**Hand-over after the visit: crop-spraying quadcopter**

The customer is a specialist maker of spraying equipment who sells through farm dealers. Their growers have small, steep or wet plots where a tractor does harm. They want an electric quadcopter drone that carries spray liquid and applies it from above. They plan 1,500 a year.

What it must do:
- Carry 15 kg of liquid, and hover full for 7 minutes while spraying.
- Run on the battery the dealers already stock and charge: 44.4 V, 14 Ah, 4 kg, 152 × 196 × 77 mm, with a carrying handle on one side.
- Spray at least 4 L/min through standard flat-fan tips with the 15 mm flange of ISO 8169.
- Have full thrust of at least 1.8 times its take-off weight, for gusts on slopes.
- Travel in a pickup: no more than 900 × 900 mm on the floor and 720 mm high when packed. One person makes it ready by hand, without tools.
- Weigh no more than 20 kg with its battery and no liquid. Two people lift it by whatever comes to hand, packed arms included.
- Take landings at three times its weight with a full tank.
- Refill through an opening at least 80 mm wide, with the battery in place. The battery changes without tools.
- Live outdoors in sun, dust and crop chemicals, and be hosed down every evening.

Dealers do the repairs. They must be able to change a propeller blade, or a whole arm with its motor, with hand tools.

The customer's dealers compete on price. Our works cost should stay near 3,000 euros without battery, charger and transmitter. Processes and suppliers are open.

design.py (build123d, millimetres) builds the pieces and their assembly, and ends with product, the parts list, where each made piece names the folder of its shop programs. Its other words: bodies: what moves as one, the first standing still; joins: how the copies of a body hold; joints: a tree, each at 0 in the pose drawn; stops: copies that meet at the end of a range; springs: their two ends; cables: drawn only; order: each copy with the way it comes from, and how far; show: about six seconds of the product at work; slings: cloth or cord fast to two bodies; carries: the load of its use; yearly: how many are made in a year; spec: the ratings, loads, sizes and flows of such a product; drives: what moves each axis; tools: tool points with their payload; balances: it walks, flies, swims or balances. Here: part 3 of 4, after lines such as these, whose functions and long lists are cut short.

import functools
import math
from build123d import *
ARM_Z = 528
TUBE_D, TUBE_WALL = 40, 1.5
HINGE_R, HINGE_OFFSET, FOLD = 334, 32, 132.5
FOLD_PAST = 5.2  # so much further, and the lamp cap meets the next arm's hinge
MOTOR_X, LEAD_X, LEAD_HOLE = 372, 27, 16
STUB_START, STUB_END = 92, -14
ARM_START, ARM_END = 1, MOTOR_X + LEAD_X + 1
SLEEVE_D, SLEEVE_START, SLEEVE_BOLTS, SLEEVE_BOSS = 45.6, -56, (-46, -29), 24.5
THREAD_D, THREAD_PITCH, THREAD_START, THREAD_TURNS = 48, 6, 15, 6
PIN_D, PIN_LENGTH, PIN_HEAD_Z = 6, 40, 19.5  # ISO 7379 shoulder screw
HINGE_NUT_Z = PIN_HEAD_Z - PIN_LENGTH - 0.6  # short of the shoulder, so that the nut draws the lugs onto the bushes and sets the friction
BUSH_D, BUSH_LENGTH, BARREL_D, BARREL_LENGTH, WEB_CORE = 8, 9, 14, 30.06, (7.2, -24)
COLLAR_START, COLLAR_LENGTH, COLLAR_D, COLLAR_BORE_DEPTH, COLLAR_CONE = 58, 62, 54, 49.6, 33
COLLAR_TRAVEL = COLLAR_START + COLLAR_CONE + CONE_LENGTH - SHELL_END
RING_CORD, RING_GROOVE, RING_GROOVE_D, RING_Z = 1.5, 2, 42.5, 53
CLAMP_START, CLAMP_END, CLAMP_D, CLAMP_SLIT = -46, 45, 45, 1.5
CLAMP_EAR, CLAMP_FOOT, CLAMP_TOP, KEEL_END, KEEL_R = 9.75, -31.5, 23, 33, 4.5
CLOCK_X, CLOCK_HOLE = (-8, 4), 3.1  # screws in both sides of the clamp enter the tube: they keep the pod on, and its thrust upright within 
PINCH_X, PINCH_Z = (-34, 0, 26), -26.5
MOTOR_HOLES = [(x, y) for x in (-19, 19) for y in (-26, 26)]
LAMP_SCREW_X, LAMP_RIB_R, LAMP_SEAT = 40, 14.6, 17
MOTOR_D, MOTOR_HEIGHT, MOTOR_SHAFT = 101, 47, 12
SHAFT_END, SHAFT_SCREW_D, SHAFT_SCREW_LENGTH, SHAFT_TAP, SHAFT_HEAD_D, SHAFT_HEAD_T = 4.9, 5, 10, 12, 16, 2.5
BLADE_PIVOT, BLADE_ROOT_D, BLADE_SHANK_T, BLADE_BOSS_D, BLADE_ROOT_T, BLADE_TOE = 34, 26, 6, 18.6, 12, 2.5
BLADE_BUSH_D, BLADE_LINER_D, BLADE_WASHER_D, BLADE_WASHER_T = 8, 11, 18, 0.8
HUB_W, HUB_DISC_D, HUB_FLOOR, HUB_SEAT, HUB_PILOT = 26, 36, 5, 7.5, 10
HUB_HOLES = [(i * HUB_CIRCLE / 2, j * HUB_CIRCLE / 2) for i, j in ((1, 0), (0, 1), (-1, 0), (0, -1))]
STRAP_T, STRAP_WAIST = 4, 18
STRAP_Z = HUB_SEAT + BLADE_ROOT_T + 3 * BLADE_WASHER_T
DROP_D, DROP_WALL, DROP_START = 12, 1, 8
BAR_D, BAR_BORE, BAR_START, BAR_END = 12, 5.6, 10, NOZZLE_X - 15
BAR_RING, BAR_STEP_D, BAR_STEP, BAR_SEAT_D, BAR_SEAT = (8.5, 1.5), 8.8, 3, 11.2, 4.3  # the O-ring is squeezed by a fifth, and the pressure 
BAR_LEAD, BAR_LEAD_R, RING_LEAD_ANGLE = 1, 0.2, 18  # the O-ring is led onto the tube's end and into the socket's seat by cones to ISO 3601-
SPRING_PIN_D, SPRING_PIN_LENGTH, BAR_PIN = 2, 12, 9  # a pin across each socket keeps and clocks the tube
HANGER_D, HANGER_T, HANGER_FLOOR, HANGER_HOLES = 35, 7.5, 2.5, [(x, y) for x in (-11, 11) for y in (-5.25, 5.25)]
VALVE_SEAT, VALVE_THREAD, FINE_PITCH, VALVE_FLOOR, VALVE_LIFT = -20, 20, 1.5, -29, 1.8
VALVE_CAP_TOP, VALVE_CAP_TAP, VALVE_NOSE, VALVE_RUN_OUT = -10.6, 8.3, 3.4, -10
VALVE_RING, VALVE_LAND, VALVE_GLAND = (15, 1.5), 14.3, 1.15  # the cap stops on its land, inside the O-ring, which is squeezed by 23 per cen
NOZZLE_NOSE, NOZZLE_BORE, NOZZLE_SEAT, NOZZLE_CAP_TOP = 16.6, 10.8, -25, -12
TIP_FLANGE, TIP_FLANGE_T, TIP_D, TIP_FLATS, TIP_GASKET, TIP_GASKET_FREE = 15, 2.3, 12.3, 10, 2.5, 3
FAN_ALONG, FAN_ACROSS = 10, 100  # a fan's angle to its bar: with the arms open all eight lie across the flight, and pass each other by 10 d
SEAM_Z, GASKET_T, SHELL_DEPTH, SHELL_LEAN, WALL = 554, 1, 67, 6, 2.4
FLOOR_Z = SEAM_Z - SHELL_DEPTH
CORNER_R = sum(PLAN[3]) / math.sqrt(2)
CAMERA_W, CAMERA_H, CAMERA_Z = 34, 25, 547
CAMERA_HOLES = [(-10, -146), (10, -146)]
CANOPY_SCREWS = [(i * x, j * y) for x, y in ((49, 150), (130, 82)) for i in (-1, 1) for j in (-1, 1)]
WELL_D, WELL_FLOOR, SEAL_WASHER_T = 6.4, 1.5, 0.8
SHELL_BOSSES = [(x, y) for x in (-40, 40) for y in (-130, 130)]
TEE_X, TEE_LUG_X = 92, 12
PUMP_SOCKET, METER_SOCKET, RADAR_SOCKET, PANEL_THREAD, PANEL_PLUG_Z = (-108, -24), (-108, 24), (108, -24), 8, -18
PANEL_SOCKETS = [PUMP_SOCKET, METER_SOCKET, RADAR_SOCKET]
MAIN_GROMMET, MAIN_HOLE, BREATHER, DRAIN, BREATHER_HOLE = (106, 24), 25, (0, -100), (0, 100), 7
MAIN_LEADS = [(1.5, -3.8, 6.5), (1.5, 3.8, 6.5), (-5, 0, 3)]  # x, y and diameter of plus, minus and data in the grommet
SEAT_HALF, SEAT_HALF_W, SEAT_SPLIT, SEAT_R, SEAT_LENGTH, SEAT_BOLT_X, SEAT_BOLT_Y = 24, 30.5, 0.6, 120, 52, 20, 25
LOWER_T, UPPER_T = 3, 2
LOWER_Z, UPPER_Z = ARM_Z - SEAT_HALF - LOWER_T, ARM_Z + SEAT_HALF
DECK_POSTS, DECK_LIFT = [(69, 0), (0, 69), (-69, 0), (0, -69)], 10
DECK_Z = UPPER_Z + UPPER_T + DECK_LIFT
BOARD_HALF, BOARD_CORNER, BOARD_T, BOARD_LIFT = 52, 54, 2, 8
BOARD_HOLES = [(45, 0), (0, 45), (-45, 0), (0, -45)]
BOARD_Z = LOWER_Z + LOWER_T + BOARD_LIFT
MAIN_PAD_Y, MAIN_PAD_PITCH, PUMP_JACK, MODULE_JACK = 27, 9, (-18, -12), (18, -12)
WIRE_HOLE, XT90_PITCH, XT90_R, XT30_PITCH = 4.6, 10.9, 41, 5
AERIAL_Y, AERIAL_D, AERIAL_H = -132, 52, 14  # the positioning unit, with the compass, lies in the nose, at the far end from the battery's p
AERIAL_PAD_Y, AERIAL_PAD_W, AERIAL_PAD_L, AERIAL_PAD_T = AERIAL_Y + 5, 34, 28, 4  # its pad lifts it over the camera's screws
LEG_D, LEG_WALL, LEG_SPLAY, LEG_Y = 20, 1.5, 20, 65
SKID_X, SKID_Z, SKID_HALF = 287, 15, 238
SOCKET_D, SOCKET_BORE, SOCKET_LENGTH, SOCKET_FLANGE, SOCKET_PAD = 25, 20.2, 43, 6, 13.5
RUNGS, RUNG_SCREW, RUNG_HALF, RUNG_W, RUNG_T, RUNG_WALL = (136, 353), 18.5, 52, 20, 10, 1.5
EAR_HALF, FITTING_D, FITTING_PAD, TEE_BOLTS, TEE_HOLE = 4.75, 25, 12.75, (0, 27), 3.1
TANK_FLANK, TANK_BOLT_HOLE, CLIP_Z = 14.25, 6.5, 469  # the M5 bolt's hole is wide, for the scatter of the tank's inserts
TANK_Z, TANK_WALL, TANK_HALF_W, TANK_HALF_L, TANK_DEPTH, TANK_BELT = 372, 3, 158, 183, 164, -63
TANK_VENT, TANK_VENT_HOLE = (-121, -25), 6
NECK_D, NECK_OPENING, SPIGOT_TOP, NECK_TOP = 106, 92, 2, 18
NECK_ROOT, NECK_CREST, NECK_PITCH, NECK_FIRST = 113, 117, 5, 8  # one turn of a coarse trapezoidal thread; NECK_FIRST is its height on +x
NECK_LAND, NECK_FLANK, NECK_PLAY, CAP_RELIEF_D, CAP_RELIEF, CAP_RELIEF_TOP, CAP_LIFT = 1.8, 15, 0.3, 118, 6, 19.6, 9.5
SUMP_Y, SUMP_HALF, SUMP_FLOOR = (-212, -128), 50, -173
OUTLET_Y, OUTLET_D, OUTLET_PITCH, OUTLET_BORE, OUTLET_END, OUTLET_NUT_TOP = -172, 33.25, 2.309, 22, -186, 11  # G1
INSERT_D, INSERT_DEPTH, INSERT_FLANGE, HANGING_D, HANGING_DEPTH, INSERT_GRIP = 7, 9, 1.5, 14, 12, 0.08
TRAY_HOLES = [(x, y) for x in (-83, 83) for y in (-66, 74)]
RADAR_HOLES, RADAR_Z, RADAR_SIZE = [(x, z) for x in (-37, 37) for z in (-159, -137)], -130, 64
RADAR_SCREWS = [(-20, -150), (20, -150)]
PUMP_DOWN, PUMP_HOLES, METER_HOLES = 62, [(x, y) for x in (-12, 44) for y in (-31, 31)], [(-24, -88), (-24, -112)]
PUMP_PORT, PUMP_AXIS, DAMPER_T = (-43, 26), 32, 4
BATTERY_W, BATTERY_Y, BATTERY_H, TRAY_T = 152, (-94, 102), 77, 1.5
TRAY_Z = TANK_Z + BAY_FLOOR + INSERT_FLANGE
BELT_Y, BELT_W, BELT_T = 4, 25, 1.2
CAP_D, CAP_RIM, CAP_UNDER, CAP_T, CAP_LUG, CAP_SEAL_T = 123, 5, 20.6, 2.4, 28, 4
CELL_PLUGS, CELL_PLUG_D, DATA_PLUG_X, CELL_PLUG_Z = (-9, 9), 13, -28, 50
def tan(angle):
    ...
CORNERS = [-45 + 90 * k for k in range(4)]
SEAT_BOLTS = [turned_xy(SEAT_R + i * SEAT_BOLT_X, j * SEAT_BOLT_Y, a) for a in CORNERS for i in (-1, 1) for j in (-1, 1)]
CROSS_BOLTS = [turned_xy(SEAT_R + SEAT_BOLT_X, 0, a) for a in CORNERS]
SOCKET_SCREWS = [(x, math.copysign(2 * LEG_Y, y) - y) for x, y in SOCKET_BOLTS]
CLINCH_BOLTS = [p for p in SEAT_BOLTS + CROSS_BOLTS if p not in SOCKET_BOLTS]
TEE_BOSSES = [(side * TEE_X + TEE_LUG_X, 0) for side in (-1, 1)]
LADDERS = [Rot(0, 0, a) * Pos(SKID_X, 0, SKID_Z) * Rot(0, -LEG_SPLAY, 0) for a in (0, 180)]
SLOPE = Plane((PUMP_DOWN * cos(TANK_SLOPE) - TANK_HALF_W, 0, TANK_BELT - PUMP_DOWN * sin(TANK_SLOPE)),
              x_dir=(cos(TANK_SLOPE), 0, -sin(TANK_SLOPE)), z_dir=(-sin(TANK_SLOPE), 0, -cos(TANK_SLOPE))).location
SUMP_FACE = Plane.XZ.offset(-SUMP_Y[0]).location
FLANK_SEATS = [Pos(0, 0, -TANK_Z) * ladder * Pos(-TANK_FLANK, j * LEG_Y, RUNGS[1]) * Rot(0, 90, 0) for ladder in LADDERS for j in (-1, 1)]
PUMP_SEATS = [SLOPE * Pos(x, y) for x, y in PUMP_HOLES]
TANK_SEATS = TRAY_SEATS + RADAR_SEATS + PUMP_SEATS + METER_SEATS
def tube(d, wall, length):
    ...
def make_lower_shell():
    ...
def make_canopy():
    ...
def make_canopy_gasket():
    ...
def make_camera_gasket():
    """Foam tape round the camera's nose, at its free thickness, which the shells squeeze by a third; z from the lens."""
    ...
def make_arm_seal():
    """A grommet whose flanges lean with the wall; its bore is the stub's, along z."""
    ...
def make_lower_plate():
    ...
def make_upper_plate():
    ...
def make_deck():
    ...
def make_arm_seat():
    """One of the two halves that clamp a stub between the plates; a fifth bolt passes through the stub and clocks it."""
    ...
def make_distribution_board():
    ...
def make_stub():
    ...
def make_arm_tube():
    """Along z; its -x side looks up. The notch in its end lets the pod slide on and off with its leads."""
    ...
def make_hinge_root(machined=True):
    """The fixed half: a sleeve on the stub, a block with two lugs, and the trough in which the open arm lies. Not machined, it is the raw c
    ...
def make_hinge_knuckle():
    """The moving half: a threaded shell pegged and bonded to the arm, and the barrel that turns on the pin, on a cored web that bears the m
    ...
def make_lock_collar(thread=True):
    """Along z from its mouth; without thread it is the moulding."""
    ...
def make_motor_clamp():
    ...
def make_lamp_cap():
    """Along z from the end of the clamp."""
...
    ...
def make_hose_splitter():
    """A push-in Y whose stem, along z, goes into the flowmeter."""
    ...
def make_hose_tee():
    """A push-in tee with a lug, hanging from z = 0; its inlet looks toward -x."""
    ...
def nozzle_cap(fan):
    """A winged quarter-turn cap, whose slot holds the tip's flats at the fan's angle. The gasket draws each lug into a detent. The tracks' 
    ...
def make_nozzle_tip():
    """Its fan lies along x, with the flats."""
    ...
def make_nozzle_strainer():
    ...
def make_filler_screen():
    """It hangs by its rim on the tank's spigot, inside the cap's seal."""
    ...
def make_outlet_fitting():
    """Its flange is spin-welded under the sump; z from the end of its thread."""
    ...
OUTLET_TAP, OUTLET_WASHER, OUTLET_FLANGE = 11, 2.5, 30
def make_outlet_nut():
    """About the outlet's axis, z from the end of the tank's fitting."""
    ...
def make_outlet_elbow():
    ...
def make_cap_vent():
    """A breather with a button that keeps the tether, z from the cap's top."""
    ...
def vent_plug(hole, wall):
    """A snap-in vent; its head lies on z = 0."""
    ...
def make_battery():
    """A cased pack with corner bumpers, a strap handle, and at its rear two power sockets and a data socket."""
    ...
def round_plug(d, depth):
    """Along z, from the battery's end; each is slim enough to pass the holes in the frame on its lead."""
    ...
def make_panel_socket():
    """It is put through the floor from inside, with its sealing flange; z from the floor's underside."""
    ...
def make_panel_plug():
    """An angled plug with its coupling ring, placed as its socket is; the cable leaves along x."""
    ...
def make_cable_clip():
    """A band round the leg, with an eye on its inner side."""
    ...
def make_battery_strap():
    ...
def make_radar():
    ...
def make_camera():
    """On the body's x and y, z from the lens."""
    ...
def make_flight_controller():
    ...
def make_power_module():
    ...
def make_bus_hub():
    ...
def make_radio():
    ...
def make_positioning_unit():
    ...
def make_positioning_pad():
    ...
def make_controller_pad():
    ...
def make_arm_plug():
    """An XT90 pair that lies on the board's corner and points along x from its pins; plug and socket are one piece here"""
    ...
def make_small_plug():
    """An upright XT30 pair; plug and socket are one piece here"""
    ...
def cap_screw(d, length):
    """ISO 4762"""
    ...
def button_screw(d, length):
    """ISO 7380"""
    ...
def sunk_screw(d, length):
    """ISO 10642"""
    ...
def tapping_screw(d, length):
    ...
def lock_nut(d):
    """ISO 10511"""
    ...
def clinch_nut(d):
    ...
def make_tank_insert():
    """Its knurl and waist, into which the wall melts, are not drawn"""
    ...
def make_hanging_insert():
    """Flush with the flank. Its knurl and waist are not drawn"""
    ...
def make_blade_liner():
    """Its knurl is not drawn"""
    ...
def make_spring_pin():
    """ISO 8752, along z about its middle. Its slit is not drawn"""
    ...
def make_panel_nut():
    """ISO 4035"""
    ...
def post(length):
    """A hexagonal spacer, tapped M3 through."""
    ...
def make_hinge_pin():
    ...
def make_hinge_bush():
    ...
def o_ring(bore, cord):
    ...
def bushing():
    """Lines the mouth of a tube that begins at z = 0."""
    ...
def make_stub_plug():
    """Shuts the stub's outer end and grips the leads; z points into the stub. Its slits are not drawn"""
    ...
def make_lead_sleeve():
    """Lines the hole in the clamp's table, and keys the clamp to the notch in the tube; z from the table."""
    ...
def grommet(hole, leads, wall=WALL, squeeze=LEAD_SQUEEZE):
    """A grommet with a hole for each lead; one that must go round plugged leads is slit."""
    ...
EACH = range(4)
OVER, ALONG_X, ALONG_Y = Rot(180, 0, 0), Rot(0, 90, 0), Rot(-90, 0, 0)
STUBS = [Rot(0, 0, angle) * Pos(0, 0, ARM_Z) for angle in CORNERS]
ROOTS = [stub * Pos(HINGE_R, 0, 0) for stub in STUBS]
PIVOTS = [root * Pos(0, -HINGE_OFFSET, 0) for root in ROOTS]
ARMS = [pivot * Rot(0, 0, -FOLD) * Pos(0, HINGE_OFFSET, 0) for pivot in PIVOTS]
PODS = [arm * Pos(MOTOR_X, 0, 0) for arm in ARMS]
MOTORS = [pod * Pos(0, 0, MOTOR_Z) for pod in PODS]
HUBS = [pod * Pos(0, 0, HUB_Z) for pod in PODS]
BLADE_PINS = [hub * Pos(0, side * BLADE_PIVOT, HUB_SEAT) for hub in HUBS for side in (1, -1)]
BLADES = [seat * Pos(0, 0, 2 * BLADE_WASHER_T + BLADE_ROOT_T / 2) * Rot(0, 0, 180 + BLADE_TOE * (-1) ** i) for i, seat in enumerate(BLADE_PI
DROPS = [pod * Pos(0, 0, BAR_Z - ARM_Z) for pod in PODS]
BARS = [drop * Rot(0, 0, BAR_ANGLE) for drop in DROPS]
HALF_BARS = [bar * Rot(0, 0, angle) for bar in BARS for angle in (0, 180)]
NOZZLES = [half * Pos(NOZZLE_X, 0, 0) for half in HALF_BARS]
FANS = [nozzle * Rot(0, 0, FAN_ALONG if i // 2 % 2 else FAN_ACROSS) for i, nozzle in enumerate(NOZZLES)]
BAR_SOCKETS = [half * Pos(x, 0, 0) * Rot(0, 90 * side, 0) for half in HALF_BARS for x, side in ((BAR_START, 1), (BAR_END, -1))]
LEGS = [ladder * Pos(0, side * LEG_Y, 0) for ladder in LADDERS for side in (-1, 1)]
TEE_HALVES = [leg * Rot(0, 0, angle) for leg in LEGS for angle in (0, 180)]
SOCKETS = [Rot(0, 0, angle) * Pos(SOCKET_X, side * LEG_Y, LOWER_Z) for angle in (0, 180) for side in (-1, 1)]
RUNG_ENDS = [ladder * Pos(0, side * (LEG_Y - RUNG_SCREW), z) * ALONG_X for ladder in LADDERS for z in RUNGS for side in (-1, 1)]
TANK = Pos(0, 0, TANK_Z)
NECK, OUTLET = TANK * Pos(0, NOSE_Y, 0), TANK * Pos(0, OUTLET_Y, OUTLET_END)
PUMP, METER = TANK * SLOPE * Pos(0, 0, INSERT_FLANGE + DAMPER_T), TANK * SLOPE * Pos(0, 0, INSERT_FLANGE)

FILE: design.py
PORTS = TANK * SLOPE * Pos(PUMP_PORT[0], 0, PUMP_PORT[1])
SPLITTER = PORTS * Pos(0, METER_HOLES[1][1] - 14, 0) * Rot(90, 0, 0)
RADAR_PLATE = TANK * SUMP_FACE * Pos(0, 0, INSERT_FLANGE)
BATTERY = Pos(0, 0, TRAY_Z + TRAY_T)
BATTERY_PLUGS = [BATTERY * Pos(x, BATTERY_Y[1], CELL_PLUG_Z) * ALONG_Y for x in (*CELL_PLUGS, DATA_PLUG_X)]
PANEL_PLUGS = [Pos(x, y, FLOOR_Z) * Rot(0, 0, angle) for (x, y), angle in zip(PANEL_SOCKETS, (180, 180, 240))]
POWER_X, RADIO_Y = 98, 112
UPPER_TOP, DECK_TOP, BOARD_TOP = UPPER_Z + UPPER_T, DECK_Z + UPPER_T, BOARD_Z + BOARD_T


def level(points, z, turn=Location()):
    return [Pos(x, y, z) * turn for x, y in points]


def on(frames, *offsets):
    return [frame * offset for frame in frames for offset in offsets]


at = {
    "Lower shell": [Pos(0, 0, SEAM_Z)],
    "Canopy gasket": [Pos(0, 0, SEAM_Z)],
    "Canopy": [Pos(0, 0, SEAM_Z + GASKET_T)],
    "Canopy washer": level(CANOPY_SCREWS, SEAM_Z + GASKET_T + WELL_FLOOR),
    "Canopy screw": level(CANOPY_SCREWS, SEAM_Z + GASKET_T + WELL_FLOOR + SEAL_WASHER_T),
    "Canopy nut": level(CANOPY_SCREWS, UPPER_Z, OVER),
    "Arm seal": on(STUBS, Pos(CORNER_R - (SEAM_Z - ARM_Z) * tan(SHELL_LEAN), 0, 0) * ALONG_X),
    "Pump socket": PANEL_PLUGS[:1],
    "Meter socket": PANEL_PLUGS[1:2],
    "Radar socket": PANEL_PLUGS[2:],
    "Panel nut": level(PANEL_SOCKETS, FLOOR_Z, OVER),
    "Pump plug": PANEL_PLUGS[:1],
    "Meter plug": PANEL_PLUGS[1:2],
    "Radar plug": PANEL_PLUGS[2:],
    "Main grommet": level([MAIN_GROMMET], FLOOR_Z),
    "Body vent": level([BREATHER], FLOOR_Z, OVER),
    "Body drain": level([DRAIN], FLOOR_Z, OVER),
    "Lower plate": [Pos(0, 0, LOWER_Z)],
    "Plate grommet": level(PANEL_SOCKETS, LOWER_Z),
    "Large plate grommet": level([MAIN_GROMMET], LOWER_Z),
    "Shell screw": level(SHELL_BOSSES, LOWER_Z + LOWER_T),
    "Seat nut": level(CLINCH_BOLTS, LOWER_Z, OVER),
    "Arm seat": on(STUBS, Pos(SEAT_R, 0, 0) * OVER, Pos(SEAT_R, 0, 0)),
    "Upper plate": [Pos(0, 0, UPPER_Z)],
    "Seat bolt": level(SEAT_BOLTS + CROSS_BOLTS, UPPER_TOP),
    "Board post": level(BOARD_HOLES, LOWER_Z + LOWER_T),
    "Deck post": level(DECK_POSTS, UPPER_TOP),
    "Post screw": level(BOARD_HOLES, LOWER_Z, OVER) + level(DECK_POSTS, UPPER_Z, OVER),
    "Distribution board": [Pos(0, 0, BOARD_Z)],
    "Board screw": level(BOARD_HOLES, BOARD_TOP),
    "Arm plug": [Rot(0, 0, angle) * Pos(XT90_R, 0, BOARD_TOP) for angle in CORNERS],
    "Small plug": level([PUMP_JACK, MODULE_JACK], BOARD_TOP),
    "Deck": [Pos(0, 0, DECK_Z)],
    "Deck screw": level(DECK_POSTS, DECK_TOP),
    "Controller pad": [Pos(0, 0, DECK_TOP)],
    "Flight controller": [Pos(0, 0, DECK_TOP + 3)],
    "Power module": [Pos(POWER_X, 0, UPPER_TOP)],
    "Bus hub": [Pos(-POWER_X, 0, UPPER_TOP)],
    "Radio": [Pos(0, RADIO_Y, UPPER_TOP)],
    "Positioning pad": [Pos(0, AERIAL_PAD_Y, UPPER_TOP)],
    "Positioning unit": [Pos(0, AERIAL_Y, UPPER_TOP + AERIAL_PAD_T)],
    "Camera": [Pos(0, 0, CAMERA_Z)],
    "Camera gasket": [Pos(0, 0, CAMERA_Z)],
    "Camera screw": level(CAMERA_HOLES, UPPER_TOP),
    "Hose tee": level([(-TEE_X, 0), (TEE_X, 0)], FLOOR_Z),
    "Hose tee screw": level(TEE_BOSSES, FLOOR_Z - 3, OVER),
    "Stub": on(STUBS, Pos(STUB_START, 0, 0) * ALONG_X),

    "Stub bushing": on(STUBS, Pos(STUB_START, 0, 0) * ALONG_X),
    "Hinge root": ROOTS,
    "Stub plug": on(ROOTS, Pos(STUB_END, 0, 0) * Rot(0, -90, 0)),
    "Sleeve bolt": on(ROOTS, *[Rot(angle, 0, 0) * Pos(x, 0, SLEEVE_BOSS) for angle in (0, 180) for x in SLEEVE_BOLTS]),
    "Hinge pin": on(PIVOTS, Pos(0, 0, PIN_HEAD_Z)),
    "Hinge nut": on(PIVOTS, Pos(0, 0, HINGE_NUT_Z) * OVER),
    "Hinge bush": on(PIVOTS, Pos(0, 0, BARREL_LENGTH / 2), OVER * Pos(0, 0, BARREL_LENGTH / 2)),
    "Hinge knuckle": ARMS,
    "Arm tube": on(ARMS, Pos(ARM_START, 0, 0) * ALONG_X),
    "Arm bushing": on(ARMS, Pos(ARM_START, 0, 0) * ALONG_X),
    "Collar ring": on(ARMS, Pos(COLLAR_START + RING_Z, 0, 0) * ALONG_X),
    "Lock collar": on(ARMS, Pos(COLLAR_START, 0, 0) * ALONG_X),
    "Motor clamp": PODS,
    "Lead sleeve": on(PODS, Pos(LEAD_X, 0, CLAMP_TOP)),
    "Pinch screw": on(PODS, *[Pos(x, CLAMP_EAR, PINCH_Z) * ALONG_Y for x in PINCH_X]),
    "Clocking screw": on(PODS, *[Rot(angle, 0, 0) * Pos(x, 0, CLAMP_D / 2) for angle in (90, -90) for x in CLOCK_X]),
    "Lamp cap": on(PODS, Pos(CLAMP_END, 0, 0) * ALONG_X),
    "Arm lamp": on(PODS, Pos(CLAMP_END + LAMP_SEAT, 0, 0) * ALONG_X),
    "Lamp screw": on(PODS, *[Rot(angle, 0, 0) * Pos(LAMP_SCREW_X, 0, CLAMP_D / 2) for angle in (90, -90)]),
    "Controller case": on(PODS, Pos(0, 0, CLAMP_TOP)),
    "Controller board": on(PODS, Pos(0, 0, CLAMP_TOP)),
    "Motor base": MOTORS,
    "Motor stator": MOTORS,
    "Motor winding": MOTORS,
    "Motor bearing": on(MOTORS, Pos(0, 0, 5), Pos(0, 0, 30)),
    "Motor bell": MOTORS,
    "Motor magnets": MOTORS,
    "Motor shaft screw": on(MOTORS, Pos(0, 0, SHAFT_END) * OVER),
    "Motor screw": on(PODS, *level(MOTOR_HOLES, CLAMP_TOP - 3, OVER)),
    "Propeller hub": HUBS,
    "Hub screw": on(HUBS, *level(HUB_HOLES, HUB_FLOOR)),
    "Blade bush": BLADE_PINS,
    "Blade cushion": BLADE_PINS,
    "Blade washer": on(BLADE_PINS, Pos(0, 0, BLADE_WASHER_T), Pos(0, 0, 2 * BLADE_WASHER_T + BLADE_ROOT_T)),
    "Blade CCW": BLADES[0:2] + BLADES[4:6],
    "Blade CW": BLADES[2:4] + BLADES[6:8],
    "Blade liner": BLADES,
    "Hub strap": on(HUBS, Pos(0, 0, STRAP_Z)),
    "Blade bolt": on(BLADE_PINS, Pos(0, 0, STRAP_Z + STRAP_T - HUB_SEAT)),
    "Spray hanger": on(PODS, Pos(0, 0, CLAMP_FOOT) * OVER),
    "Hanger screw": on(PODS, *level(HANGER_HOLES, CLAMP_FOOT - HANGER_FLOOR, OVER)),
    "Drop tube": on(DROPS, Pos(0, 0, DROP_START)),
    "Drop pin": on(DROPS, *[Pos(x, y, DROP_START + z) * Rot(0, 0, angle) * ALONG_Y for x, y, z, angle in DROP_PINS]),
    "Bar tee": BARS,
    "Valve seal": on(BARS, Pos(0, 0, VALVE_SEAT - VALVE_GLAND / 2)),
    "Valve poppet": on(BARS, Pos(0, 0, VALVE_SEAT)),
    "Valve spring": on(BARS, Pos(0, 0, VALVE_FLOOR)),
    "Valve cap": BARS,
    "Bar tube": on(HALF_BARS, Pos(BAR_START, 0, 0) * ALONG_X),
    "Bar seal": on(BAR_SOCKETS, Pos(0, 0, (BAR_LEAD + BAR_STEP) / 2)),
    "Bar pin": on(HALF_BARS, *[Pos(x, 0, -BAR_D / 2) * ALONG_Y for x in (BAR_START + BAR_PIN, BAR_END - BAR_PIN)]),
    "Nozzle body": NOZZLES,
    "Nozzle strainer": on(NOZZLES, Pos(0, 0, NOZZLE_SEAT - TIP_GASKET)),
    "Nozzle tip": on(FANS, Pos(0, 0, NOZZLE_SEAT - TIP_GASKET)),
    "Cross nozzle cap": NOZZLES[0:2] + NOZZLES[4:6],
    "Nozzle cap": NOZZLES[2:4] + NOZZLES[6:8],
    "Leg socket": SOCKETS,
    "Socket sealant": SOCKETS,
    "Socket screw": level(SOCKET_SCREWS, LOWER_Z + LOWER_T),
    "Leg": on(LEGS, Pos(0, 0, LEG_D / 2)),
    "Leg bolt": [socket * Pos(SOCKET_BOLT_AT) * Rot(90 * (-1) ** i, 0, 0) * Pos(0, 0, SOCKET_PAD) for i, socket in enumerate(SOCKETS)],
    "Leg nut": [socket * Pos(SOCKET_BOLT_AT) * Rot(-90 * (-1) ** i, 0, 0) * Pos(0, 0, SOCKET_PAD) for i, socket in enumerate(SOCKETS)],
    "Skid": on(LADDERS, ALONG_Y * Pos(0, 0, -SKID_HALF)),
    "Skid cap": on(LADDERS, *[Rot(angle, 0, 0) * Pos(0, 0, SKID_HALF) for angle in (90, -90)]),
    "Skid tee": TEE_HALVES,
    "Skid tee screw": on(LEGS, *[Pos(FITTING_PAD, 0, z) * ALONG_X for z in TEE_BOLTS]),
    "Skid tee nut": on(LEGS, *[Pos(-FITTING_PAD, 0, z) * Rot(0, -90, 0) for z in TEE_BOLTS]),
    "Rung clamp": [leg * Pos(0, 0, RUNGS[0]) * Rot(180 * (i % 2), 0, 0) for i, leg in enumerate(LEGS)],
    "Tank clamp": [leg * Pos(0, 0, RUNGS[1]) * Rot(180 * (i % 2), 0, 0) for i, leg in enumerate(LEGS)],
    "Cable clip": on([LEGS[0], LEGS[3]], Pos(0, 0, CLIP_Z)),
    "Rung": on(LADDERS, *[Pos(EAR_HALF + RUNG_WALL, 0, z) for z in RUNGS]),
    "Rung bolt": on(RUNG_ENDS, Pos(0, 0, EAR_HALF + RUNG_WALL)),
    "Rung nut": on(RUNG_ENDS, OVER * Pos(0, 0, EAR_HALF)),
    "Tank bolt": on(LEGS, Pos(FITTING_PAD, 0, RUNGS[1]) * ALONG_X),
    "Tank": [TANK],
    "Tank insert": on([TANK], *TANK_SEATS),
    "Hanging insert": on([TANK], *FLANK_SEATS),
    "Filler collar": [NECK],
    "Filler screen": [NECK * Pos(0, 0, SPIGOT_TOP)],
    "Cap seal": [NECK * Pos(0, 0, CAP_UNDER - CAP_SEAL_T)],
    "Filler cap": [NECK],
    "Cap tether": [NECK],
    "Cap vent": [NECK * Pos(0, 0, CAP_UNDER + CAP_T)],
    "Tank vent": level([TANK_VENT], TANK_Z),
    "Outlet fitting": [OUTLET],
    "Outlet filter": [OUTLET * Pos(0, 0, -OUTLET_WASHER)],
    "Outlet elbow": [OUTLET],
    "Outlet nut": [OUTLET],
    "Radar plate": [RADAR_PLATE],
    "Radar": [RADAR_PLATE * Pos(0, 0, RADAR_PLATE_T)],
    "Radar screw": on([RADAR_PLATE], *level(RADAR_SCREWS, 0, OVER)),
    "Tank screw": on([RADAR_PLATE], *level(RADAR_HOLES, RADAR_PLATE_T)) + on([METER], *level(METER_HOLES, 3)) + level(TRAY_HOLES, TRAY_Z + TRAY_T),
    "Pump damper": [TANK * seat * Pos(0, 0, INSERT_FLANGE) for seat in PUMP_SEATS],
    "Pump case": [PUMP],
    "Pump rotor": [TANK * SLOPE * Pos(0, 0, PUMP_AXIS)],
    "Pump screw": on([PUMP], *level(PUMP_HOLES, 4)),
    "Flowmeter": [METER],
    "Hose splitter": [SPLITTER],
    "Battery plate": [Pos(0, 0, TRAY_Z)],
    "Battery": [BATTERY],
    "Battery strap": [Pos(0, BELT_Y, TRAY_Z)],
    "Battery plug": BATTERY_PLUGS[:2],
    "Battery data plug": BATTERY_PLUGS[2:],
}


def copies(name, shape):
    return [place * shape for place in at[name]]


if __name__ == "__main__":
    assembly = Compound(children=[
        *copies("Lower shell", make_lower_shell()),  # Lower shell
        *copies("Canopy gasket", make_canopy_gasket()),  # Canopy gasket
        *copies("Canopy", make_canopy()),  # Canopy
        *copies("Canopy washer", tube(6, 1.5, SEAL_WASHER_T)),  # Canopy washer
        *copies("Canopy screw", cap_screw(3, 10)),  # Canopy screw
        *copies("Canopy nut", clinch_nut(3)),  # Canopy nut
        *copies("Arm seal", make_arm_seal()),  # Arm seal
        *copies("Pump socket", make_panel_socket()),  # Pump socket
        *copies("Meter socket", make_panel_socket()),  # Meter socket
        *copies("Radar socket", make_panel_socket()),  # Radar socket
        *copies("Panel nut", make_panel_nut()),  # Panel nut
        *copies("Pump plug", make_panel_plug()),  # Pump plug
        *copies("Meter plug", make_panel_plug()),  # Meter plug
        *copies("Radar plug", make_panel_plug()),  # Radar plug
        *copies("Main grommet", grommet(MAIN_HOLE, MAIN_LEADS)),  # Main grommet
        *copies("Body vent", vent_plug(BREATHER_HOLE, WALL)),  # Body vent
        *copies("Body drain", vent_plug(BREATHER_HOLE, WALL)),  # Body drain
        *copies("Lower plate", make_lower_plate()),  # Lower plate
        *copies("Plate grommet", grommet(16, [(0, 0, 12)], LOWER_T, squeeze=1)),  # Plate grommet
        *copies("Large plate grommet", grommet(MAIN_HOLE, [(0, 0, 21)], LOWER_T, squeeze=1)),  # Large plate grommet
        *copies("Shell screw", tapping_screw(2.9, 9.5)),  # Shell screw
        *copies("Seat nut", clinch_nut(4)),  # Seat nut
        *copies("Arm seat", make_arm_seat()),  # Arm seat
        *copies("Upper plate", make_upper_plate()),  # Upper plate
        *copies("Seat bolt", cap_screw(4, 60)),  # Seat bolt
        *copies("Board post", post(BOARD_LIFT)),  # Board post
        *copies("Deck post", post(DECK_LIFT)),  # Deck post
        *copies("Post screw", button_screw(3, 6)),  # Post screw
        *copies("Distribution board", make_distribution_board()),  # Distribution board
        *copies("Board screw", button_screw(3, 6)),  # Board screw
        *copies("Arm plug", make_arm_plug()),  # Arm plug
        *copies("Small plug", make_small_plug()),  # Small plug
        *copies("Deck", make_deck()),  # Deck
        *copies("Deck screw", button_screw(3, 6)),  # Deck screw
        *copies("Controller pad", make_controller_pad()),  # Controller pad
        *copies("Flight controller", make_flight_controller()),  # Flight controller
        *copies("Power module", make_power_module()),  # Power module
        *copies("Bus hub", make_bus_hub()),  # Bus hub
        *copies("Radio", make_radio()),  # Radio
        *copies("Positioning pad", make_positioning_pad()),  # Positioning pad
        *copies("Positioning unit", make_positioning_unit()),  # Positioning unit
        *copies("Camera", make_camera()),  # Camera
        *copies("Camera gasket", make_camera_gasket()),  # Camera gasket
        *copies("Camera screw", cap_screw(3, 8)),  # Camera screw
        *copies("Hose tee", make_hose_tee()),  # Hose tee
        *copies("Hose tee screw", tapping_screw(2.9, 9.5)),  # Hose tee screw
        *copies("Stub", make_stub()),  # Stub
        *copies("Stub bushing", bushing()),  # Stub bushing
        *copies("Hinge root", make_hinge_root()),  # Hinge root
        *copies("Stub plug", make_stub_plug()),  # Stub plug
        *copies("Sleeve bolt", button_screw(4, 6)),  # Sleeve bolt
        *copies("Hinge pin", make_hinge_pin()),  # Hinge pin
        *copies("Hinge nut", lock_nut(5)),  # Hinge nut
        *copies("Hinge bush", make_hinge_bush()),  # Hinge bush
        *copies("Hinge knuckle", make_hinge_knuckle()),  # Hinge knuckle
        *copies("Arm tube", make_arm_tube()),  # Arm tube
        *copies("Arm bushing", bushing()),  # Arm bushing
        *copies("Collar ring", o_ring(TUBE_D, RING_CORD)),  # Collar ring
        *copies("Lock collar", make_lock_collar()),  # Lock collar
        *copies("Motor clamp", make_motor_clamp()),  # Motor clamp
        *copies("Lead sleeve", make_lead_sleeve()),  # Lead sleeve
        *copies("Pinch screw", cap_screw(3, 16)),  # Pinch screw
        *copies("Clocking screw", button_screw(3, 4)),  # Clocking screw
        *copies("Lamp cap", make_lamp_cap()),  # Lamp cap
        *copies("Arm lamp", make_arm_lamp()),  # Arm lamp
        *copies("Lamp screw", tapping_screw(2.2, 9.5)),  # Lamp screw
        *copies("Controller case", make_controller_case()),  # Controller case
        *copies("Controller board", make_controller_board()),  # Controller board
        *copies("Motor base", make_motor_base()),  # Motor base
        *copies("Motor stator", make_motor_stator()),  # Motor stator
        *copies("Motor winding", make_motor_winding()),  # Motor winding
        *copies("Motor bearing", make_motor_bearing()),  # Motor bearing
        *copies("Motor bell", make_motor_bell()),  # Motor bell
        *copies("Motor magnets", make_motor_magnets()),  # Motor magnets
        *copies("Motor shaft screw", make_motor_shaft_screw()),  # Motor shaft screw
        *copies("Motor screw", cap_screw(4, 30)),  # Motor screw
        *copies("Propeller hub", make_propeller_hub()),  # Propeller hub
        *copies("Hub screw", cap_screw(4, 12)),  # Hub screw
        *copies("Blade bush", tube(BLADE_BUSH_D, 1.45, STRAP_Z - HUB_SEAT)),  # Blade bush
        *copies("Blade cushion", tube(14, 3, BLADE_WASHER_T)),  # Blade cushion
        *copies("Blade washer", tube(BLADE_WASHER_D, (BLADE_WASHER_D - BLADE_BUSH_D) / 2 - 0.1, BLADE_WASHER_T)),  # Blade washer
        *copies("Blade CCW", make_blade_ccw()),  # Blade CCW
        *copies("Blade CW", make_blade_cw()),  # Blade CW
        *copies("Blade liner", make_blade_liner()),  # Blade liner
        *copies("Hub strap", make_hub_strap()),  # Hub strap
        *copies("Blade bolt", sunk_screw(5, 25)),  # Blade bolt
        *copies("Spray hanger", make_spray_hanger()),  # Spray hanger
        *copies("Hanger screw", cap_screw(3, 8)),  # Hanger screw
        *copies("Drop tube", make_drop_tube()),  # Drop tube
        *copies("Drop pin", make_spring_pin()),  # Drop pin
        *copies("Bar tee", make_bar_tee()),  # Bar tee
        *copies("Valve seal", o_ring(*VALVE_RING)),  # Valve seal
        *copies("Valve poppet", make_valve_poppet()),  # Valve poppet
        *copies("Valve spring", make_valve_spring()),  # Valve spring
        *copies("Valve cap", make_valve_cap()),  # Valve cap
        *copies("Bar tube", make_bar_tube()),  # Bar tube
        *copies("Bar seal", o_ring(*BAR_RING)),  # Bar seal
        *copies("Bar pin", make_spring_pin()),  # Bar pin
        *copies("Nozzle body", make_nozzle_body()),  # Nozzle body
        *copies("Nozzle strainer", make_nozzle_strainer()),  # Nozzle strainer
        *copies("Nozzle tip", make_nozzle_tip()),  # Nozzle tip
        *copies("Cross nozzle cap", nozzle_cap(FAN_ACROSS)),  # Cross nozzle cap
        *copies("Nozzle cap", nozzle_cap(FAN_ALONG)),  # Nozzle cap
        *copies("Leg socket", make_leg_socket()),  # Leg socket
        *copies("Socket sealant", make_socket_sealant()),  # Socket sealant
        *copies("Socket screw", sunk_screw(4, 10)),  # Socket screw
        *copies("Leg", make_leg()),  # Leg
        *copies("Leg bolt", button_screw(4, 35)),  # Leg bolt
        *copies("Leg nut", lock_nut(4)),  # Leg nut
        *copies("Skid", make_skid()),  # Skid
        *copies("Skid cap", make_skid_cap()),  # Skid cap
        *copies("Skid tee", make_skid_tee()),  # Skid tee
        *copies("Skid tee screw", button_screw(3, 30)),  # Skid tee screw
        *copies("Skid tee nut", lock_nut(3)),  # Skid tee nut
        *copies("Rung clamp", make_rung_clamp()),  # Rung clamp
        *copies("Tank clamp", make_tank_clamp()),  # Tank clamp
        *copies("Cable clip", make_cable_clip()),  # Cable clip
        *copies("Rung", make_rung()),  # Rung
        *copies("Rung bolt", button_screw(4, 20)),  # Rung bolt
        *copies("Rung nut", lock_nut(4)),  # Rung nut
        *copies("Tank bolt", button_screw(5, 35)),  # Tank bolt
        *copies("Tank", make_tank()),  # Tank
        *copies("Tank insert", make_tank_insert()),  # Tank insert
        *copies("Hanging insert", make_hanging_insert()),  # Hanging insert
        *copies("Filler collar", make_filler_collar()),  # Filler collar
        *copies("Filler screen", make_filler_screen()),  # Filler screen
        *copies("Cap seal", tube(NECK_ROOT + 1, 5.5, CAP_SEAL_T)),  # Cap seal
        *copies("Filler cap", make_filler_cap()),  # Filler cap
        *copies("Cap tether", make_cap_tether()),  # Cap tether
        *copies("Cap vent", make_cap_vent()),  # Cap vent
        *copies("Tank vent", vent_plug(TANK_VENT_HOLE, TANK_WALL)),  # Tank vent
        *copies("Outlet fitting", make_outlet_fitting()),  # Outlet fitting
        *copies("Outlet filter", tube(OUTLET_FLANGE, 8, OUTLET_WASHER)),  # Outlet filter
        *copies("Outlet elbow", make_outlet_elbow()),  # Outlet elbow
        *copies("Outlet nut", make_outlet_nut()),  # Outlet nut
        *copies("Radar plate", make_radar_plate()),  # Radar plate
        *copies("Radar", make_radar()),  # Radar
        *copies("Radar screw", sunk_screw(3, 8)),  # Radar screw
        *copies("Tank screw", button_screw(4, 10)),  # Tank screw
        *copies("Pump damper", tube(11, 3.4, DAMPER_T)),  # Pump damper
        *copies("Pump case", make_pump_case()),  # Pump case
        *copies("Pump rotor", make_pump_rotor()),  # Pump rotor
        *copies("Pump screw", button_screw(4, 16)),  # Pump screw
        *copies("Flowmeter", make_flowmeter()),  # Flowmeter
        *copies("Hose splitter", make_hose_splitter()),  # Hose splitter
        *copies("Battery plate", make_battery_plate()),  # Battery plate
        *copies("Battery", make_battery()),  # Battery
        *copies("Battery strap", make_battery_strap()),  # Battery strap
        *copies("Battery plug", round_plug(CELL_PLUG_D, 18)),  # Battery plug
        *copies("Battery data plug", round_plug(8, 10)),  # Battery data plug
    ])


# The product


def named(piece, *numbers):
    """Copies of a piece by their numbers; all of them if none is given."""
    return [f"{piece}-{n}" for n in numbers or range(1, len(at[piece]) + 1)]


def share(k, *pieces, of=4):
    """The copies of these pieces that belong to arm (or ladder) k."""
    return [name for piece in pieces for name in named(piece)[k * len(at[piece]) // of:(k + 1) * len(at[piece]) // of]]


def blade_copy(k, j):
    return f"Blade {'CW' if k % 2 else 'CCW'}-{k // 2 * 2 + j + 1}"


def cap_copy(k, j):
    return f"{'Nozzle cap' if k % 2 else 'Cross nozzle cap'}-{k // 2 * 2 + j + 1}"


def spot(frame, *point):
    return [round(v, 3) for v in (frame * Pos(*point or (0, 0, 0))).position]


def way(frame, *vector):
    return [round(v, 5) for v in ((frame * Pos(*vector)).position - frame.position).normalized()]


def via(body, frame, point, vector):
    return [body, spot(frame, *point), way(frame, *vector)]


def fixed(*rows):
    return [via("frame", WORLD, row[:3], row[3:]) for row in rows]


def twisted(frame, centre, offset, turns):
    """One lead of a twisted pair, at every sixth of a turn between the ends of the pair's centre line; at both ends it lies at this offset from the line."""
    def point(t):
        return centre @ t + Vector(offset).rotate(Axis((0, 0, 0), centre % t), 360 * turns * t)
    steps = 6 * abs(turns)
    return [via("frame", frame, point(i / steps), point((i + 0.01) / steps) - point((i - 0.01) / steps)) for i in range(1, steps)]


def cable(d, finish, *parts):
    return {"d": d, "finish": finish, "through": [point for part in parts for point in part]}


def put(names, vector=None, travel=40, frame=None, **more):
    step = {"put": [names] if isinstance(names, str) else names, **more}
    return {**step, "from": way(frame or WORLD, *vector), "travel": travel} if vector else step


def thread(male, d, pitch, start, end):
    return {"male": male, "d": d, "pitch": pitch, "from": list(start), "to": list(end)}


def made(folder, material, finish, **more):
    return {"folder": folder, "material": material, "finish": finish, **more}


def unit(name, material, finish, grams, **more):
    return {"bought": name, "material": material, "finish": finish, "grams": grams, **more}


def screw(name, finish="blackened steel"):
    """Fasteners are A2-70, most of them blackened. Each screw in a metal thread is set with medium thread lock, which also seals it; through bolts have lock nuts."""
    return {"bought": name, "material": "stainless steel 304", "finish": finish}


def pairs(first, second, how):
    """Joins each copy of the first piece to the copy of the second that it belongs to."""
    many, few = named(first), named(second)
    return [[name, few[i * len(few) // len(many)], how] for i, name in enumerate(many)]


WORLD, UP, DOWN = Location(), (0, 0, 1), (0, 0, -1)
NYLON, BLACK, RED, GREY, ANODISED = "PA6-GF30", "#1c1c1e plastic", "#e8231e plastic", "#b4b4b6 plastic", "#1c1c1e anodised"
MOTOR = "outrunner brushless motor 9620, 120 rpm/V, 44.4 V, 3500 W peak, sensorless"
CONTROLLER = "field-oriented motor controller 14S 80 A, potted, IPX6"
PUMP_UNIT = "diaphragm pump with brushless motor and driver, 44.4 V 150 W, 5 L/min, 3.5 bar"
OUTLET_UNIT = "hose tail elbow for 9 mm bore, with a G1 fly nut"
POLES = [("Pump", 3), ("Meter", 4), ("Radar", 5)]  # no plug fits another's socket
MOTOR_PARTS = ["Motor base", "Motor stator", "Motor winding", "Motor bearing", "Motor bell", "Motor magnets", "Motor shaft screw"]

# The canopy's tape is drawn squeezed by a third, and the rubber washers by a sixth to a fifth, as they lie when fitted
pieces = {
    "Lower shell": made("lower_shell", "ASA", RED),
    "Canopy": made("canopy", "ASA", RED),
    "Arm seal": made("arm_seal", "rubber EPDM", "black rubber"),
    "Lower plate": made("lower_plate", "aluminium 6061-T6", ANODISED),
    "Upper plate": made("upper_plate", "aluminium 6061-T6", ANODISED),
    "Deck": made("deck", "aluminium 6061-T6", ANODISED),
    "Arm seat": made("arm_seat", "aluminium A380", "aluminium"),
    "Distribution board": made("distribution_board", "FR4", "green"),
    "Stub": made("stub", "aluminium 7075-T6", ANODISED),
    "Hinge root": made("hinge_root", "aluminium A380", "black paint"),
    "Hinge knuckle": made("hinge_knuckle", "aluminium A380", "black paint"),
    "Lock collar": made("lock_collar", NYLON, BLACK),
    "Arm tube": made("arm_tube", "aluminium 7075-T6", ANODISED),
    "Motor clamp": made("motor_clamp", "aluminium 6063-T6", ANODISED),
    "Lamp cap": made("lamp_cap", "PC", "clear"),
    "Propeller hub": made("propeller_hub", "aluminium 6061-T6", ANODISED),
    "Hub strap": made("hub_strap", "aluminium 6061-T6", ANODISED),
    "Blade CCW": made("blade_ccw", NYLON, "#303032 plastic"),
    "Blade CW": made("blade_cw", NYLON, "#303032 plastic"),
    "Spray hanger": made("spray_hanger", NYLON, BLACK),
    "Drop tube": made("drop_tube", "aluminium 6061-T6", ANODISED),
    "Bar tube": made("bar_tube", NYLON, BLACK),
    "Bar tee": made("bar_tee", NYLON, BLACK, threads=[thread(True, VALVE_THREAD, FINE_PITCH, (0, 0, VALVE_SEAT + VALVE_NOSE), (0, 0, VALVE_CAP_TOP))]),
    "Valve cap": made("valve_cap", "acetal (POM)", BLACK, threads=[thread(False, VALVE_THREAD, FINE_PITCH, (0, 0, VALVE_CAP_TOP), (0, 0, VALVE_CAP_TOP - VALVE_CAP_TAP))]),
    "Valve poppet": made("valve_poppet", "rubber FKM", "black rubber"),
    "Valve spring": made("valve_spring", "stainless steel 304", "stainless steel"),
    "Nozzle body": made("nozzle_body", NYLON, BLACK),
    "Leg socket": made("leg_socket", "aluminium A380", "black paint"),
    "Leg": made("leg", "aluminium 7075-T6", ANODISED),
    "Skid": made("skid", "aluminium 7075-T6", ANODISED),
    "Skid tee": made("skid_tee", NYLON, BLACK),
    "Skid cap": made("skid_cap", "rubber EPDM", "black rubber"),
    "Rung clamp": made("rung_clamp", NYLON, BLACK),
    "Tank clamp": made("tank_clamp", NYLON, BLACK),
    "Rung": made("rung", "aluminium 6063-T6", ANODISED),
    "Tank": made("tank", "HDPE", "#cfcfd0 plastic"),
    "Filler cap": made("filler_cap", "PP", GREY),
    "Filler collar": made("filler_collar", "HDPE", GREY),
    "Cap tether": made("cap_tether", "rubber EPDM", "#b4b4b6 rubber"),
    "Battery plate": made("battery_plate", "aluminium 5052-H32", ANODISED),
    "Radar plate": made("radar_plate", "aluminium 5052-H32", "aluminium"),
    "Motor base": unit(MOTOR, "aluminium", ANODISED, 90, threads=[thread(False, 4, 0.7, (x, y, 0), (x, y, 9)) for x, y in MOTOR_HOLES]),
    "Motor stator": unit(MOTOR, "electrical steel M270-35A", "steel", 290),
    "Motor winding": unit(MOTOR, "copper", "copper", 150),
    "Motor bearing": unit(MOTOR, "steel", "stainless steel", 21),

    "Motor bell": unit(MOTOR, "aluminium", ANODISED, 215, threads=[*[thread(False, 4, 0.7, (x, y, MOTOR_HEIGHT), (x, y, MOTOR_HEIGHT - 8)) for x, y in HUB_HOLES],
                                                                   thread(False, SHAFT_SCREW_D, 0.8, (0, 0, SHAFT_END), (0, 0, SHAFT_END + SHAFT_TAP))]),
    "Motor magnets": unit(MOTOR, "steel", "nickel", 105),
    "Motor shaft screw": unit(MOTOR, "stainless steel 304", "stainless steel", 5, threads=[thread(True, SHAFT_SCREW_D, 0.8, (0, 0, 0), (0, 0, -SHAFT_SCREW_LENGTH))]),
    "Controller case": unit(CONTROLLER, "aluminium", ANODISED, 150),
    "Controller board": unit(CONTROLLER, "FR4", "green plastic", 45),
    "Arm lamp": unit("LED navigation lamp 12 V 1 W", "FR4", "white plastic", 4),
    "Pump case": unit(PUMP_UNIT, "PA6", BLACK, 280),
    "Pump rotor": unit(PUMP_UNIT, "steel", "steel", 110),
    "Pump damper": unit("rubber damping washer 4.2 x 11 x 4", "rubber EPDM", "black rubber", 0.4),
    "Flowmeter": unit("turbine flowmeter 0.3 to 6 L/min, 5 V, pulse output, 8 mm push-in ports", "acetal (POM)", BLACK, 40),
    "Hose splitter": unit("push-in Y, 8 mm stem to 2 x 8 mm", "acetal (POM)", BLACK, 8),
    "Hose tee": unit("push-in tee with lug, 8 mm to 2 x 6 mm", "acetal (POM)", BLACK, 7),
    "Nozzle cap": unit("quarter-turn nozzle cap, slot along its wings", "acetal (POM)", "#1f3c88 plastic", 9),
    "Cross nozzle cap": unit("quarter-turn nozzle cap, slot across its wings", "acetal (POM)", "#1f3c88 plastic", 9),
    "Nozzle tip": unit("flat-fan spray tip 110-015, 15 mm flange", "acetal (POM)", "#1f3c88 plastic", 1.3),
    "Nozzle strainer": unit("cup strainer, 100 mesh, in a 15 mm gasket 3 thick", "rubber FKM", "black rubber", 1),
    **{name: unit("spring pin ISO 8752 2 x 12, stainless", "stainless steel 304", "stainless steel", 0.2) for name in ("Bar pin", "Drop pin")},
    "Filler screen": unit("tank basket strainer 96 mm, 30 mesh", "PP", "white plastic", 20),
    "Cap seal": unit("closed-cell FKM sponge gasket 103 x 114 x 4", "foam", "black rubber", 3),
    "Cap vent": unit("push-in tank breather valve 8 mm", "silicone", GREY, 3),
    "Tank vent": unit("snap-in float vent for a 6 mm hole", "TPE", GREY, 0.5),  # lets the air out of the shoulders, which stand above the nose
    "Body vent": unit("snap-in membrane vent for a 7 mm hole", "TPE", BLACK, 0.5),
    "Body drain": unit("snap-in duckbill drain valve for a 7 mm hole", "TPE", BLACK, 0.5),
    "Canopy washer": unit("EPDM sealing washer 3 x 6 x 1", "rubber EPDM", "black rubber", 0.03),
    "Outlet fitting": unit("spin-weld tank fitting G1", "HDPE", GREY, 9, threads=[thread(True, OUTLET_D, OUTLET_PITCH, (0, 0, 0), (0, 0, SUMP_FLOOR - OUTLET_END - 1.5))]),
    "Outlet filter": unit("filter washer 30 x 3 with 50 mesh screen", "rubber FKM", "black rubber", 3),
    "Outlet elbow": unit(OUTLET_UNIT, "PP", BLACK, 7),
    "Outlet nut": unit(OUTLET_UNIT, "PP", BLACK, 9, threads=[thread(False, OUTLET_D, OUTLET_PITCH, (0, 0, OUTLET_NUT_TOP), (0, 0, OUTLET_NUT_TOP - OUTLET_TAP))]),
    "Battery": unit("lithium battery pack in a hard case, 12S 44.4 V 14 Ah 25 C, with protection board, thermistor and CAN gauge", "ABS", "#3a3a3c plastic", 4000),
    "Battery plug": unit("single-pole anti-spark plug AS150, 150 A; a pin on plus and a socket on minus", "PA6", BLACK, 14),
    "Battery data plug": unit("keyed CAN data plug, 8 mm", "PA6", BLACK, 3),
    **{f"{name} socket": unit(f"M8 panel socket, {poles} poles, IP67, with plugged leads", "brass", "nickel", 9, threads=[thread(True, PANEL_THREAD, 1, (0, 0, -9), (0, 0, WALL))]) for name, poles in POLES},
    **{f"{name} plug": unit(f"M8 angled cable plug, {poles} poles, IP67", "PA6", BLACK, 8, threads=[thread(False, PANEL_THREAD, 1, (0, 0, -4.5), (0, 0, -9.5))]) for name, poles in POLES},
    "Battery strap": unit("hook-and-loop webbing strap 25 mm", "fabric", "black fabric", 12, flexible=True),
    "Radar": unit("24 GHz obstacle radar 12 V 2 W, CAN", "ABS", BLACK, 85, threads=[thread(False, 3, 0.5, (x, y, 0), (x, y, 7)) for x, y in RADAR_SCREWS]),
    "Camera": unit("forward camera 12 V 1 W, video output", "ABS", BLACK, 30, threads=[thread(False, 3, 0.5, (x, y, UPPER_Z - CAMERA_Z), (x, y, UPPER_Z - CAMERA_Z - 8)) for x, y in CAMERA_HOLES]),
    "Flight controller": unit("flight controller 5 V 3 W with gyroscopes, accelerometers, barometer, CAN, PWM and pulse ports", "aluminium", ANODISED, 87),
    "Controller pad": unit("self-adhesive damping foam pad 3 mm", "foam", "grey foam", 2),
    "Power module": unit("step-down power module 44.4 V to 12 V 3 A and 5 V 3 A, with voltage sensing", "aluminium", ANODISED, 41),
    "Bus hub": unit("CAN bus hub 12 V, six ports", "ABS", BLACK, 22),
    "Radio": unit("2.4 GHz control and video radio 12 V 3 W, with camera input", "ABS", BLACK, 35),
    "Positioning unit": unit("satellite positioning unit with compass 5 V 0.5 W", "ABS", BLACK, 45),
    "Positioning pad": unit("self-adhesive closed-cell foam pad 4 mm", "foam", "grey foam", 1),
    "Arm plug": unit("XT90PW keyed plug and socket, 45 A, 90 A in bursts", "PA6", "yellow plastic", 16),
    "Small plug": unit("XT30U keyed plug and socket, 30 A", "PA6", "yellow plastic", 2),
    "Canopy gasket": unit("self-adhesive EPDM sealing tape 3 x 1.5", "foam", "black rubber", 2),
    "Camera gasket": unit("self-adhesive EPDM sealing tape 4 x 1.5", "foam", "black rubber", 0.2),
    "Socket sealant": unit("polyurethane sealant", "TPU", "black rubber", 0.7),
    "Stub plug": unit("slit three-hole cable grommet for a 37 mm bore", "rubber EPDM", "black rubber", 6),
    "Lead sleeve": unit("rubber cable sleeve for a 16 mm hole", "rubber EPDM", "black rubber", 0.6),
    "Plate grommet": unit("rubber grommet for a 16 mm hole", "rubber EPDM", "black rubber", 1),
    "Large plate grommet": unit("rubber grommet for a 25 mm hole", "rubber EPDM", "black rubber", 1.5),
    **{name: unit("open rubber cable bushing for a 37 mm bore", "rubber EPDM", "black rubber", 1.6) for name in ("Stub bushing", "Arm bushing")},
    "Main grommet": unit("slit three-hole cable grommet for a 25 mm hole", "rubber EPDM", "black rubber", 2),
    "Hinge pin": unit("shoulder screw ISO 7379 6 x 40, M5, stainless", "stainless steel 304", "blackened steel", 13, threads=[thread(True, 5, 0.8, (0, 0, -PIN_LENGTH), (0, 0, -PIN_LENGTH - 9.5))]),
    "Hinge bush": unit("flanged plain bush 6 x 8 x 10", "acetal (POM)", BLACK, 0.5),
    "Blade bush": unit("spacer sleeve 5.1 x 8 x 14.4, stainless", "stainless steel 304", "stainless steel", 3.4),
    "Blade cushion": unit("rubber washer 8 x 14 x 1", "rubber EPDM", "black rubber", 0.1),
    "Blade liner": unit("knurled bush 8 x 11 x 12 for moulding in", "brass", "brass", 4.5),
    "Blade washer": unit("PTFE washer 8.2 x 18 x 0.8", "PTFE", BLACK, 0.4),
    "Cable clip": unit("nylon cable tie with a 6 mm eye", "PA6", BLACK, 0.5, flexible=True),
    "Tank insert": unit("knurled blind heat-set insert M4, 7 x 9, flanged", "brass", "brass", 2.8, threads=[thread(False, 4, 0.7, (0, 0, INSERT_FLANGE), (0, 0, 1 - INSERT_DEPTH))]),
    "Hanging insert": unit("knurled blind heat-set insert M5, 14 x 12", "brass", "brass", 14, threads=[thread(False, 5, 0.8, (0, 0, 0), (0, 0, 1.5 - HANGING_DEPTH))]),
    "Board post": unit("hexagon spacer M3 x 8, nickel-plated brass", "brass", "nickel", 1.3, threads=[thread(False, 3, 0.5, (0, 0, 0), (0, 0, BOARD_LIFT))]),
    "Deck post": unit("hexagon spacer M3 x 10", "aluminium", "aluminium", 0.5, threads=[thread(False, 3, 0.5, (0, 0, 0), (0, 0, DECK_LIFT))]),
    "Collar ring": {"bought": "ORING 40x1.5", "material": "rubber EPDM", "finish": "black rubber"},
    "Valve seal": {"bought": "ORING 15x1.5", "material": "rubber FKM", "finish": "black rubber"},
    "Bar seal": {"bought": "ORING 8.5x1.5", "material": "rubber FKM", "finish": "black rubber"},
    "Canopy nut": screw("CLINCH M3", "stainless steel"),
    "Seat nut": screw("CLINCH M4", "stainless steel"),
    "Hinge nut": screw("ISO10511 M5"),
    **{name: screw("ISO10511 M4") for name in ("Leg nut", "Rung nut")},
    "Skid tee nut": screw("ISO10511 M3"),
    "Panel nut": screw("ISO4035 M8x1", "stainless steel"),
    **{name: screw("ISO4762 M3x8") for name in ("Camera screw", "Hanger screw")},
    **{name: screw("ISO7380 M3x6") for name in ("Post screw", "Board screw", "Deck screw")},
    **{name: screw("TAPPING 2.9x9.5") for name in ("Shell screw", "Hose tee screw")},
    "Lamp screw": screw("TAPPING 2.2x9.5"),
    "Canopy screw": screw("ISO4762 M3x10"),
    "Clocking screw": screw("ISO7380 M3x4"),
    "Skid tee screw": screw("ISO7380 M3x30"),
    "Rung bolt": screw("ISO7380 M4x20"),
    "Pump screw": screw("ISO7380 M4x16"),
    "Seat bolt": screw("ISO4762 M4x60", "stainless steel"),
    "Sleeve bolt": screw("ISO7380 M4x6"),
    "Pinch screw": screw("ISO4762 M3x16"),
    "Motor screw": screw("ISO4762 M4x30"),
    "Hub screw": screw("ISO4762 M4x12"),
    "Blade bolt": screw("ISO10642 M5x25"),
    "Socket screw": screw("ISO10642 M4x10"),
    "Radar screw": screw("ISO10642 M3x8"),
    "Leg bolt": screw("ISO7380 M4x35"),
    "Tank bolt": screw("ISO7380 M5x35"),
    "Tank screw": screw("ISO7380 M4x10"),
}

# The outlet nut and the valve and nozzle caps come off by hand for cleaning; they stay shut at work, and are listed with what they close
# Folded, an arm is kept by the friction of its hinge; open, by the collar, which is slid 11 up to the two half threads and screwed over them onto their cone.
bodies = {"frame": ["Lower shell-1"], "pump rotor": ["Pump rotor-1"], "filler cap": ["Filler cap-1", "Cap seal-1", "Cap vent-1"]}
joints = [
    {"name": "pump", "type": "hinge", "on": "frame", "moves": "pump rotor", "at": spot(at["Pump rotor"][0]), "axis": way(PUMP, 1, 0, 0)},
    {"name": "filler", "type": "screw", "on": "frame", "moves": "filler cap", "at": spot(NECK, 0, 0, NECK_TOP), "axis": list(UP), "pitch": NECK_PITCH, "range": [0, 360 * CAP_LIFT / NECK_PITCH], "comes_out": True,
     "holds_by": ["Cap seal-1", "Filler collar-1"]},
]
drives = [{"joint": "pump", "by": ["Pump case-1", "Pump rotor-1"], "rated": 0.2, "peak": 0.4, "speed": 21000}]
stops, springs = [], []
LOCK_TURN = round(360 * COLLAR_TRAVEL / THREAD_PITCH)
for k in EACH:
    n = k + 1
    arm, rotor, fold = f"arm {n}", f"rotor {n}", f"fold {n}"
    bodies[arm] = share(k, "Arm tube", "Hinge knuckle", "Hinge bush", "Arm bushing", "Motor clamp", "Lead sleeve", "Pinch screw", "Clocking screw", "Lamp cap", "Arm lamp", "Lamp screw",
                        "Controller case", "Controller board", *MOTOR_PARTS[:4], "Motor screw", "Spray hanger", "Hanger screw", "Drop tube", "Drop pin", "Bar tee", "Valve seal",
                        "Valve spring", "Valve cap", "Bar tube", "Bar seal", "Bar pin", "Nozzle body", "Nozzle strainer", "Nozzle tip") + [cap_copy(k, j) for j in (0, 1)]
    bodies[f"collar {n}"] = share(k, "Lock collar", "Collar ring")
    bodies[f"poppet {n}"] = share(k, "Valve poppet")
    bodies[rotor] = share(k, *MOTOR_PARTS[4:], "Propeller hub", "Hub screw", "Blade bush", "Blade cushion", "Blade washer", "Hub strap", "Blade bolt")
    joints += [
        {"name": fold, "type": "hinge", "on": "frame", "moves": arm, "at": spot(PIVOTS[k]), "axis": list(UP), "range": [-FOLD_PAST, FOLD], "holds_by": [f"Hinge bush-{2 * n}", f"Hinge root-{n}"]},
        {"name": f"lock {n}", "type": "screw", "on": arm, "moves": f"collar {n}", "at": spot(ARMS[k], COLLAR_START, 0, 0), "axis": way(ARMS[k], -1, 0, 0),
         "pitch": THREAD_PITCH, "range": [0, LOCK_TURN], "after": {fold: FOLD}, "holds_by": [f"Collar ring-{n}", f"Arm tube-{n}"]},
        {"name": f"spin {n}", "type": "hinge", "on": arm, "moves": rotor, "at": spot(HUBS[k]), "axis": [0, 0, (-1) ** k], "after": {fold: FOLD}},
        {"name": f"valve {n}", "type": "slide", "on": arm, "moves": f"poppet {n}", "at": spot(BARS[k], 0, 0, VALVE_SEAT), "axis": list(DOWN), "range": [0, VALVE_LIFT], "holds_by": "load"},
    ]
    drives.append({"joint": f"spin {n}", "by": [f"Motor stator-{n}", f"Motor magnets-{n}"], "rated": 3.5, "peak": 6, "speed": 28600})
    stops += [{"joint": fold, "at": -FOLD_PAST, "between": [f"Lamp cap-{n}", f"Hinge root-{k or 4}"]}, {"joint": fold, "at": FOLD, "between": [f"Arm tube-{n}", f"Hinge root-{n}"]},
              {"joint": f"lock {n}", "at": LOCK_TURN, "between": [f"Lock collar-{n}", f"Hinge root-{n}"]},
              {"joint": f"valve {n}", "at": 0, "between": [f"Valve poppet-{n}", f"Bar tee-{n}"]}, {"joint": f"valve {n}", "at": VALVE_LIFT, "between": [f"Valve poppet-{n}", f"Valve cap-{n}"]}]
    springs.append({"copy": f"Valve spring-{n}", "from": [arm, spot(BARS[k], 0, 0, VALVE_FLOOR)], "to": [f"poppet {n}", spot(BARS[k], 0, 0, VALVE_SEAT - 2)]})
    for j, letter in enumerate("ab"):
        bodies[f"blade {n}{letter}"] = [blade_copy(k, j), f"Blade liner-{2 * k + j + 1}"]
        joints.append({"name": f"blade fold {n}{letter}", "type": "hinge", "on": rotor, "moves": f"blade {n}{letter}", "at": spot(BLADES[2 * k + j]), "axis": [0, 0, 2 * j - 1],
                       "range": [0, 180 + 2 * BLADE_TOE], "after": {fold: FOLD}, "holds_by": [f"Blade washer-{4 * k + 2 * j + 2}", blade_copy(k, j)]})

joins = [
    *pairs("Canopy gasket", "Lower shell", "glue"), *pairs("Camera gasket", "Camera", "glue"), *pairs("Socket sealant", "Lower shell", "glue"),
    *pairs("Cap seal", "Filler cap", "press"), *pairs("Main grommet", "Lower shell", "press"),
    *[[f"Blade liner-{2 * k + j + 1}", blade_copy(k, j), "overmould"] for k in EACH for j in (0, 1)],
    *pairs("Canopy nut", "Upper plate", "press"), *pairs("Seat nut", "Lower plate", "press"),
    *pairs("Hinge root", "Stub", "glue"), *pairs("Hinge knuckle", "Arm tube", "glue"), *pairs("Hinge bush", "Hinge knuckle", "press"),
    *pairs("Stub bushing", "Stub", "press"), *pairs("Stub plug", "Stub", "press"), *pairs("Arm bushing", "Arm tube", "press"), *pairs("Lead sleeve", "Motor clamp", "press"),
    *pairs("Motor clamp", "Arm tube", "clamp"), *pairs("Arm lamp", "Lamp cap", "glue"),
    *pairs("Drop tube", "Spray hanger", "glue"), *pairs("Bar tee", "Drop tube", "glue"), *pairs("Drop pin", "Drop tube", "press"),
    *[[pin_copy, f"Nozzle body-{i // 2 + 1}" if i % 2 else f"Bar tee-{i // 4 + 1}", "press"] for i, pin_copy in enumerate(named("Bar pin"))],
    *[[cap_copy(k, j), f"Nozzle body-{2 * k + j + 1}", "snap"] for k in EACH for j in (0, 1)],
    *pairs("Skid tee", "Leg", "clamp"), *pairs("Rung clamp", "Leg", "clamp"), *pairs("Tank clamp", "Leg", "clamp"), *pairs("Skid cap", "Skid", "press"),
    ["Cable clip-1", "Leg-1", "tie"], ["Cable clip-2", "Leg-4", "tie"],
    *pairs("Tank insert", "Tank", "press"), *pairs("Hanging insert", "Tank", "press"), *pairs("Cap tether", "Filler collar", "snap"),
    *pairs("Filler collar", "Tank", "weld"), *pairs("Outlet fitting", "Tank", "weld"), *pairs("Filler screen", "Tank", "rests"),
    *pairs("Cap vent", "Filler cap", "snap"), *pairs("Tank vent", "Tank", "snap"), *pairs("Body vent", "Lower shell", "snap"), *pairs("Body drain", "Lower shell", "snap"),
    *pairs("Outlet filter", "Outlet elbow", "press"),
    *pairs("Hose splitter", "Flowmeter", "press"),  # the port's own collet holds the stem
    *pairs("Battery plug", "Battery", "press"), *pairs("Battery data plug", "Battery", "press"),  # their sprung contacts hold them, and they are pulled by hand
    *pairs("Battery strap", "Battery", "tie"),  # it is drawn tight through a buckle and laid back on its hooks
    *pairs("Arm plug", "Distribution board", "solder"), *pairs("Small plug", "Distribution board", "solder"),
    *pairs("Controller pad", "Deck", "glue"), *pairs("Flight controller", "Controller pad", "glue"),
    *pairs("Positioning pad", "Upper plate", "glue"), *pairs("Positioning unit", "Positioning pad", "glue"),
    *[[f"{name}-1", "Upper plate-1", "glue"] for name in ("Power module", "Bus hub", "Radio")],  # by foam tape, which peels off
]
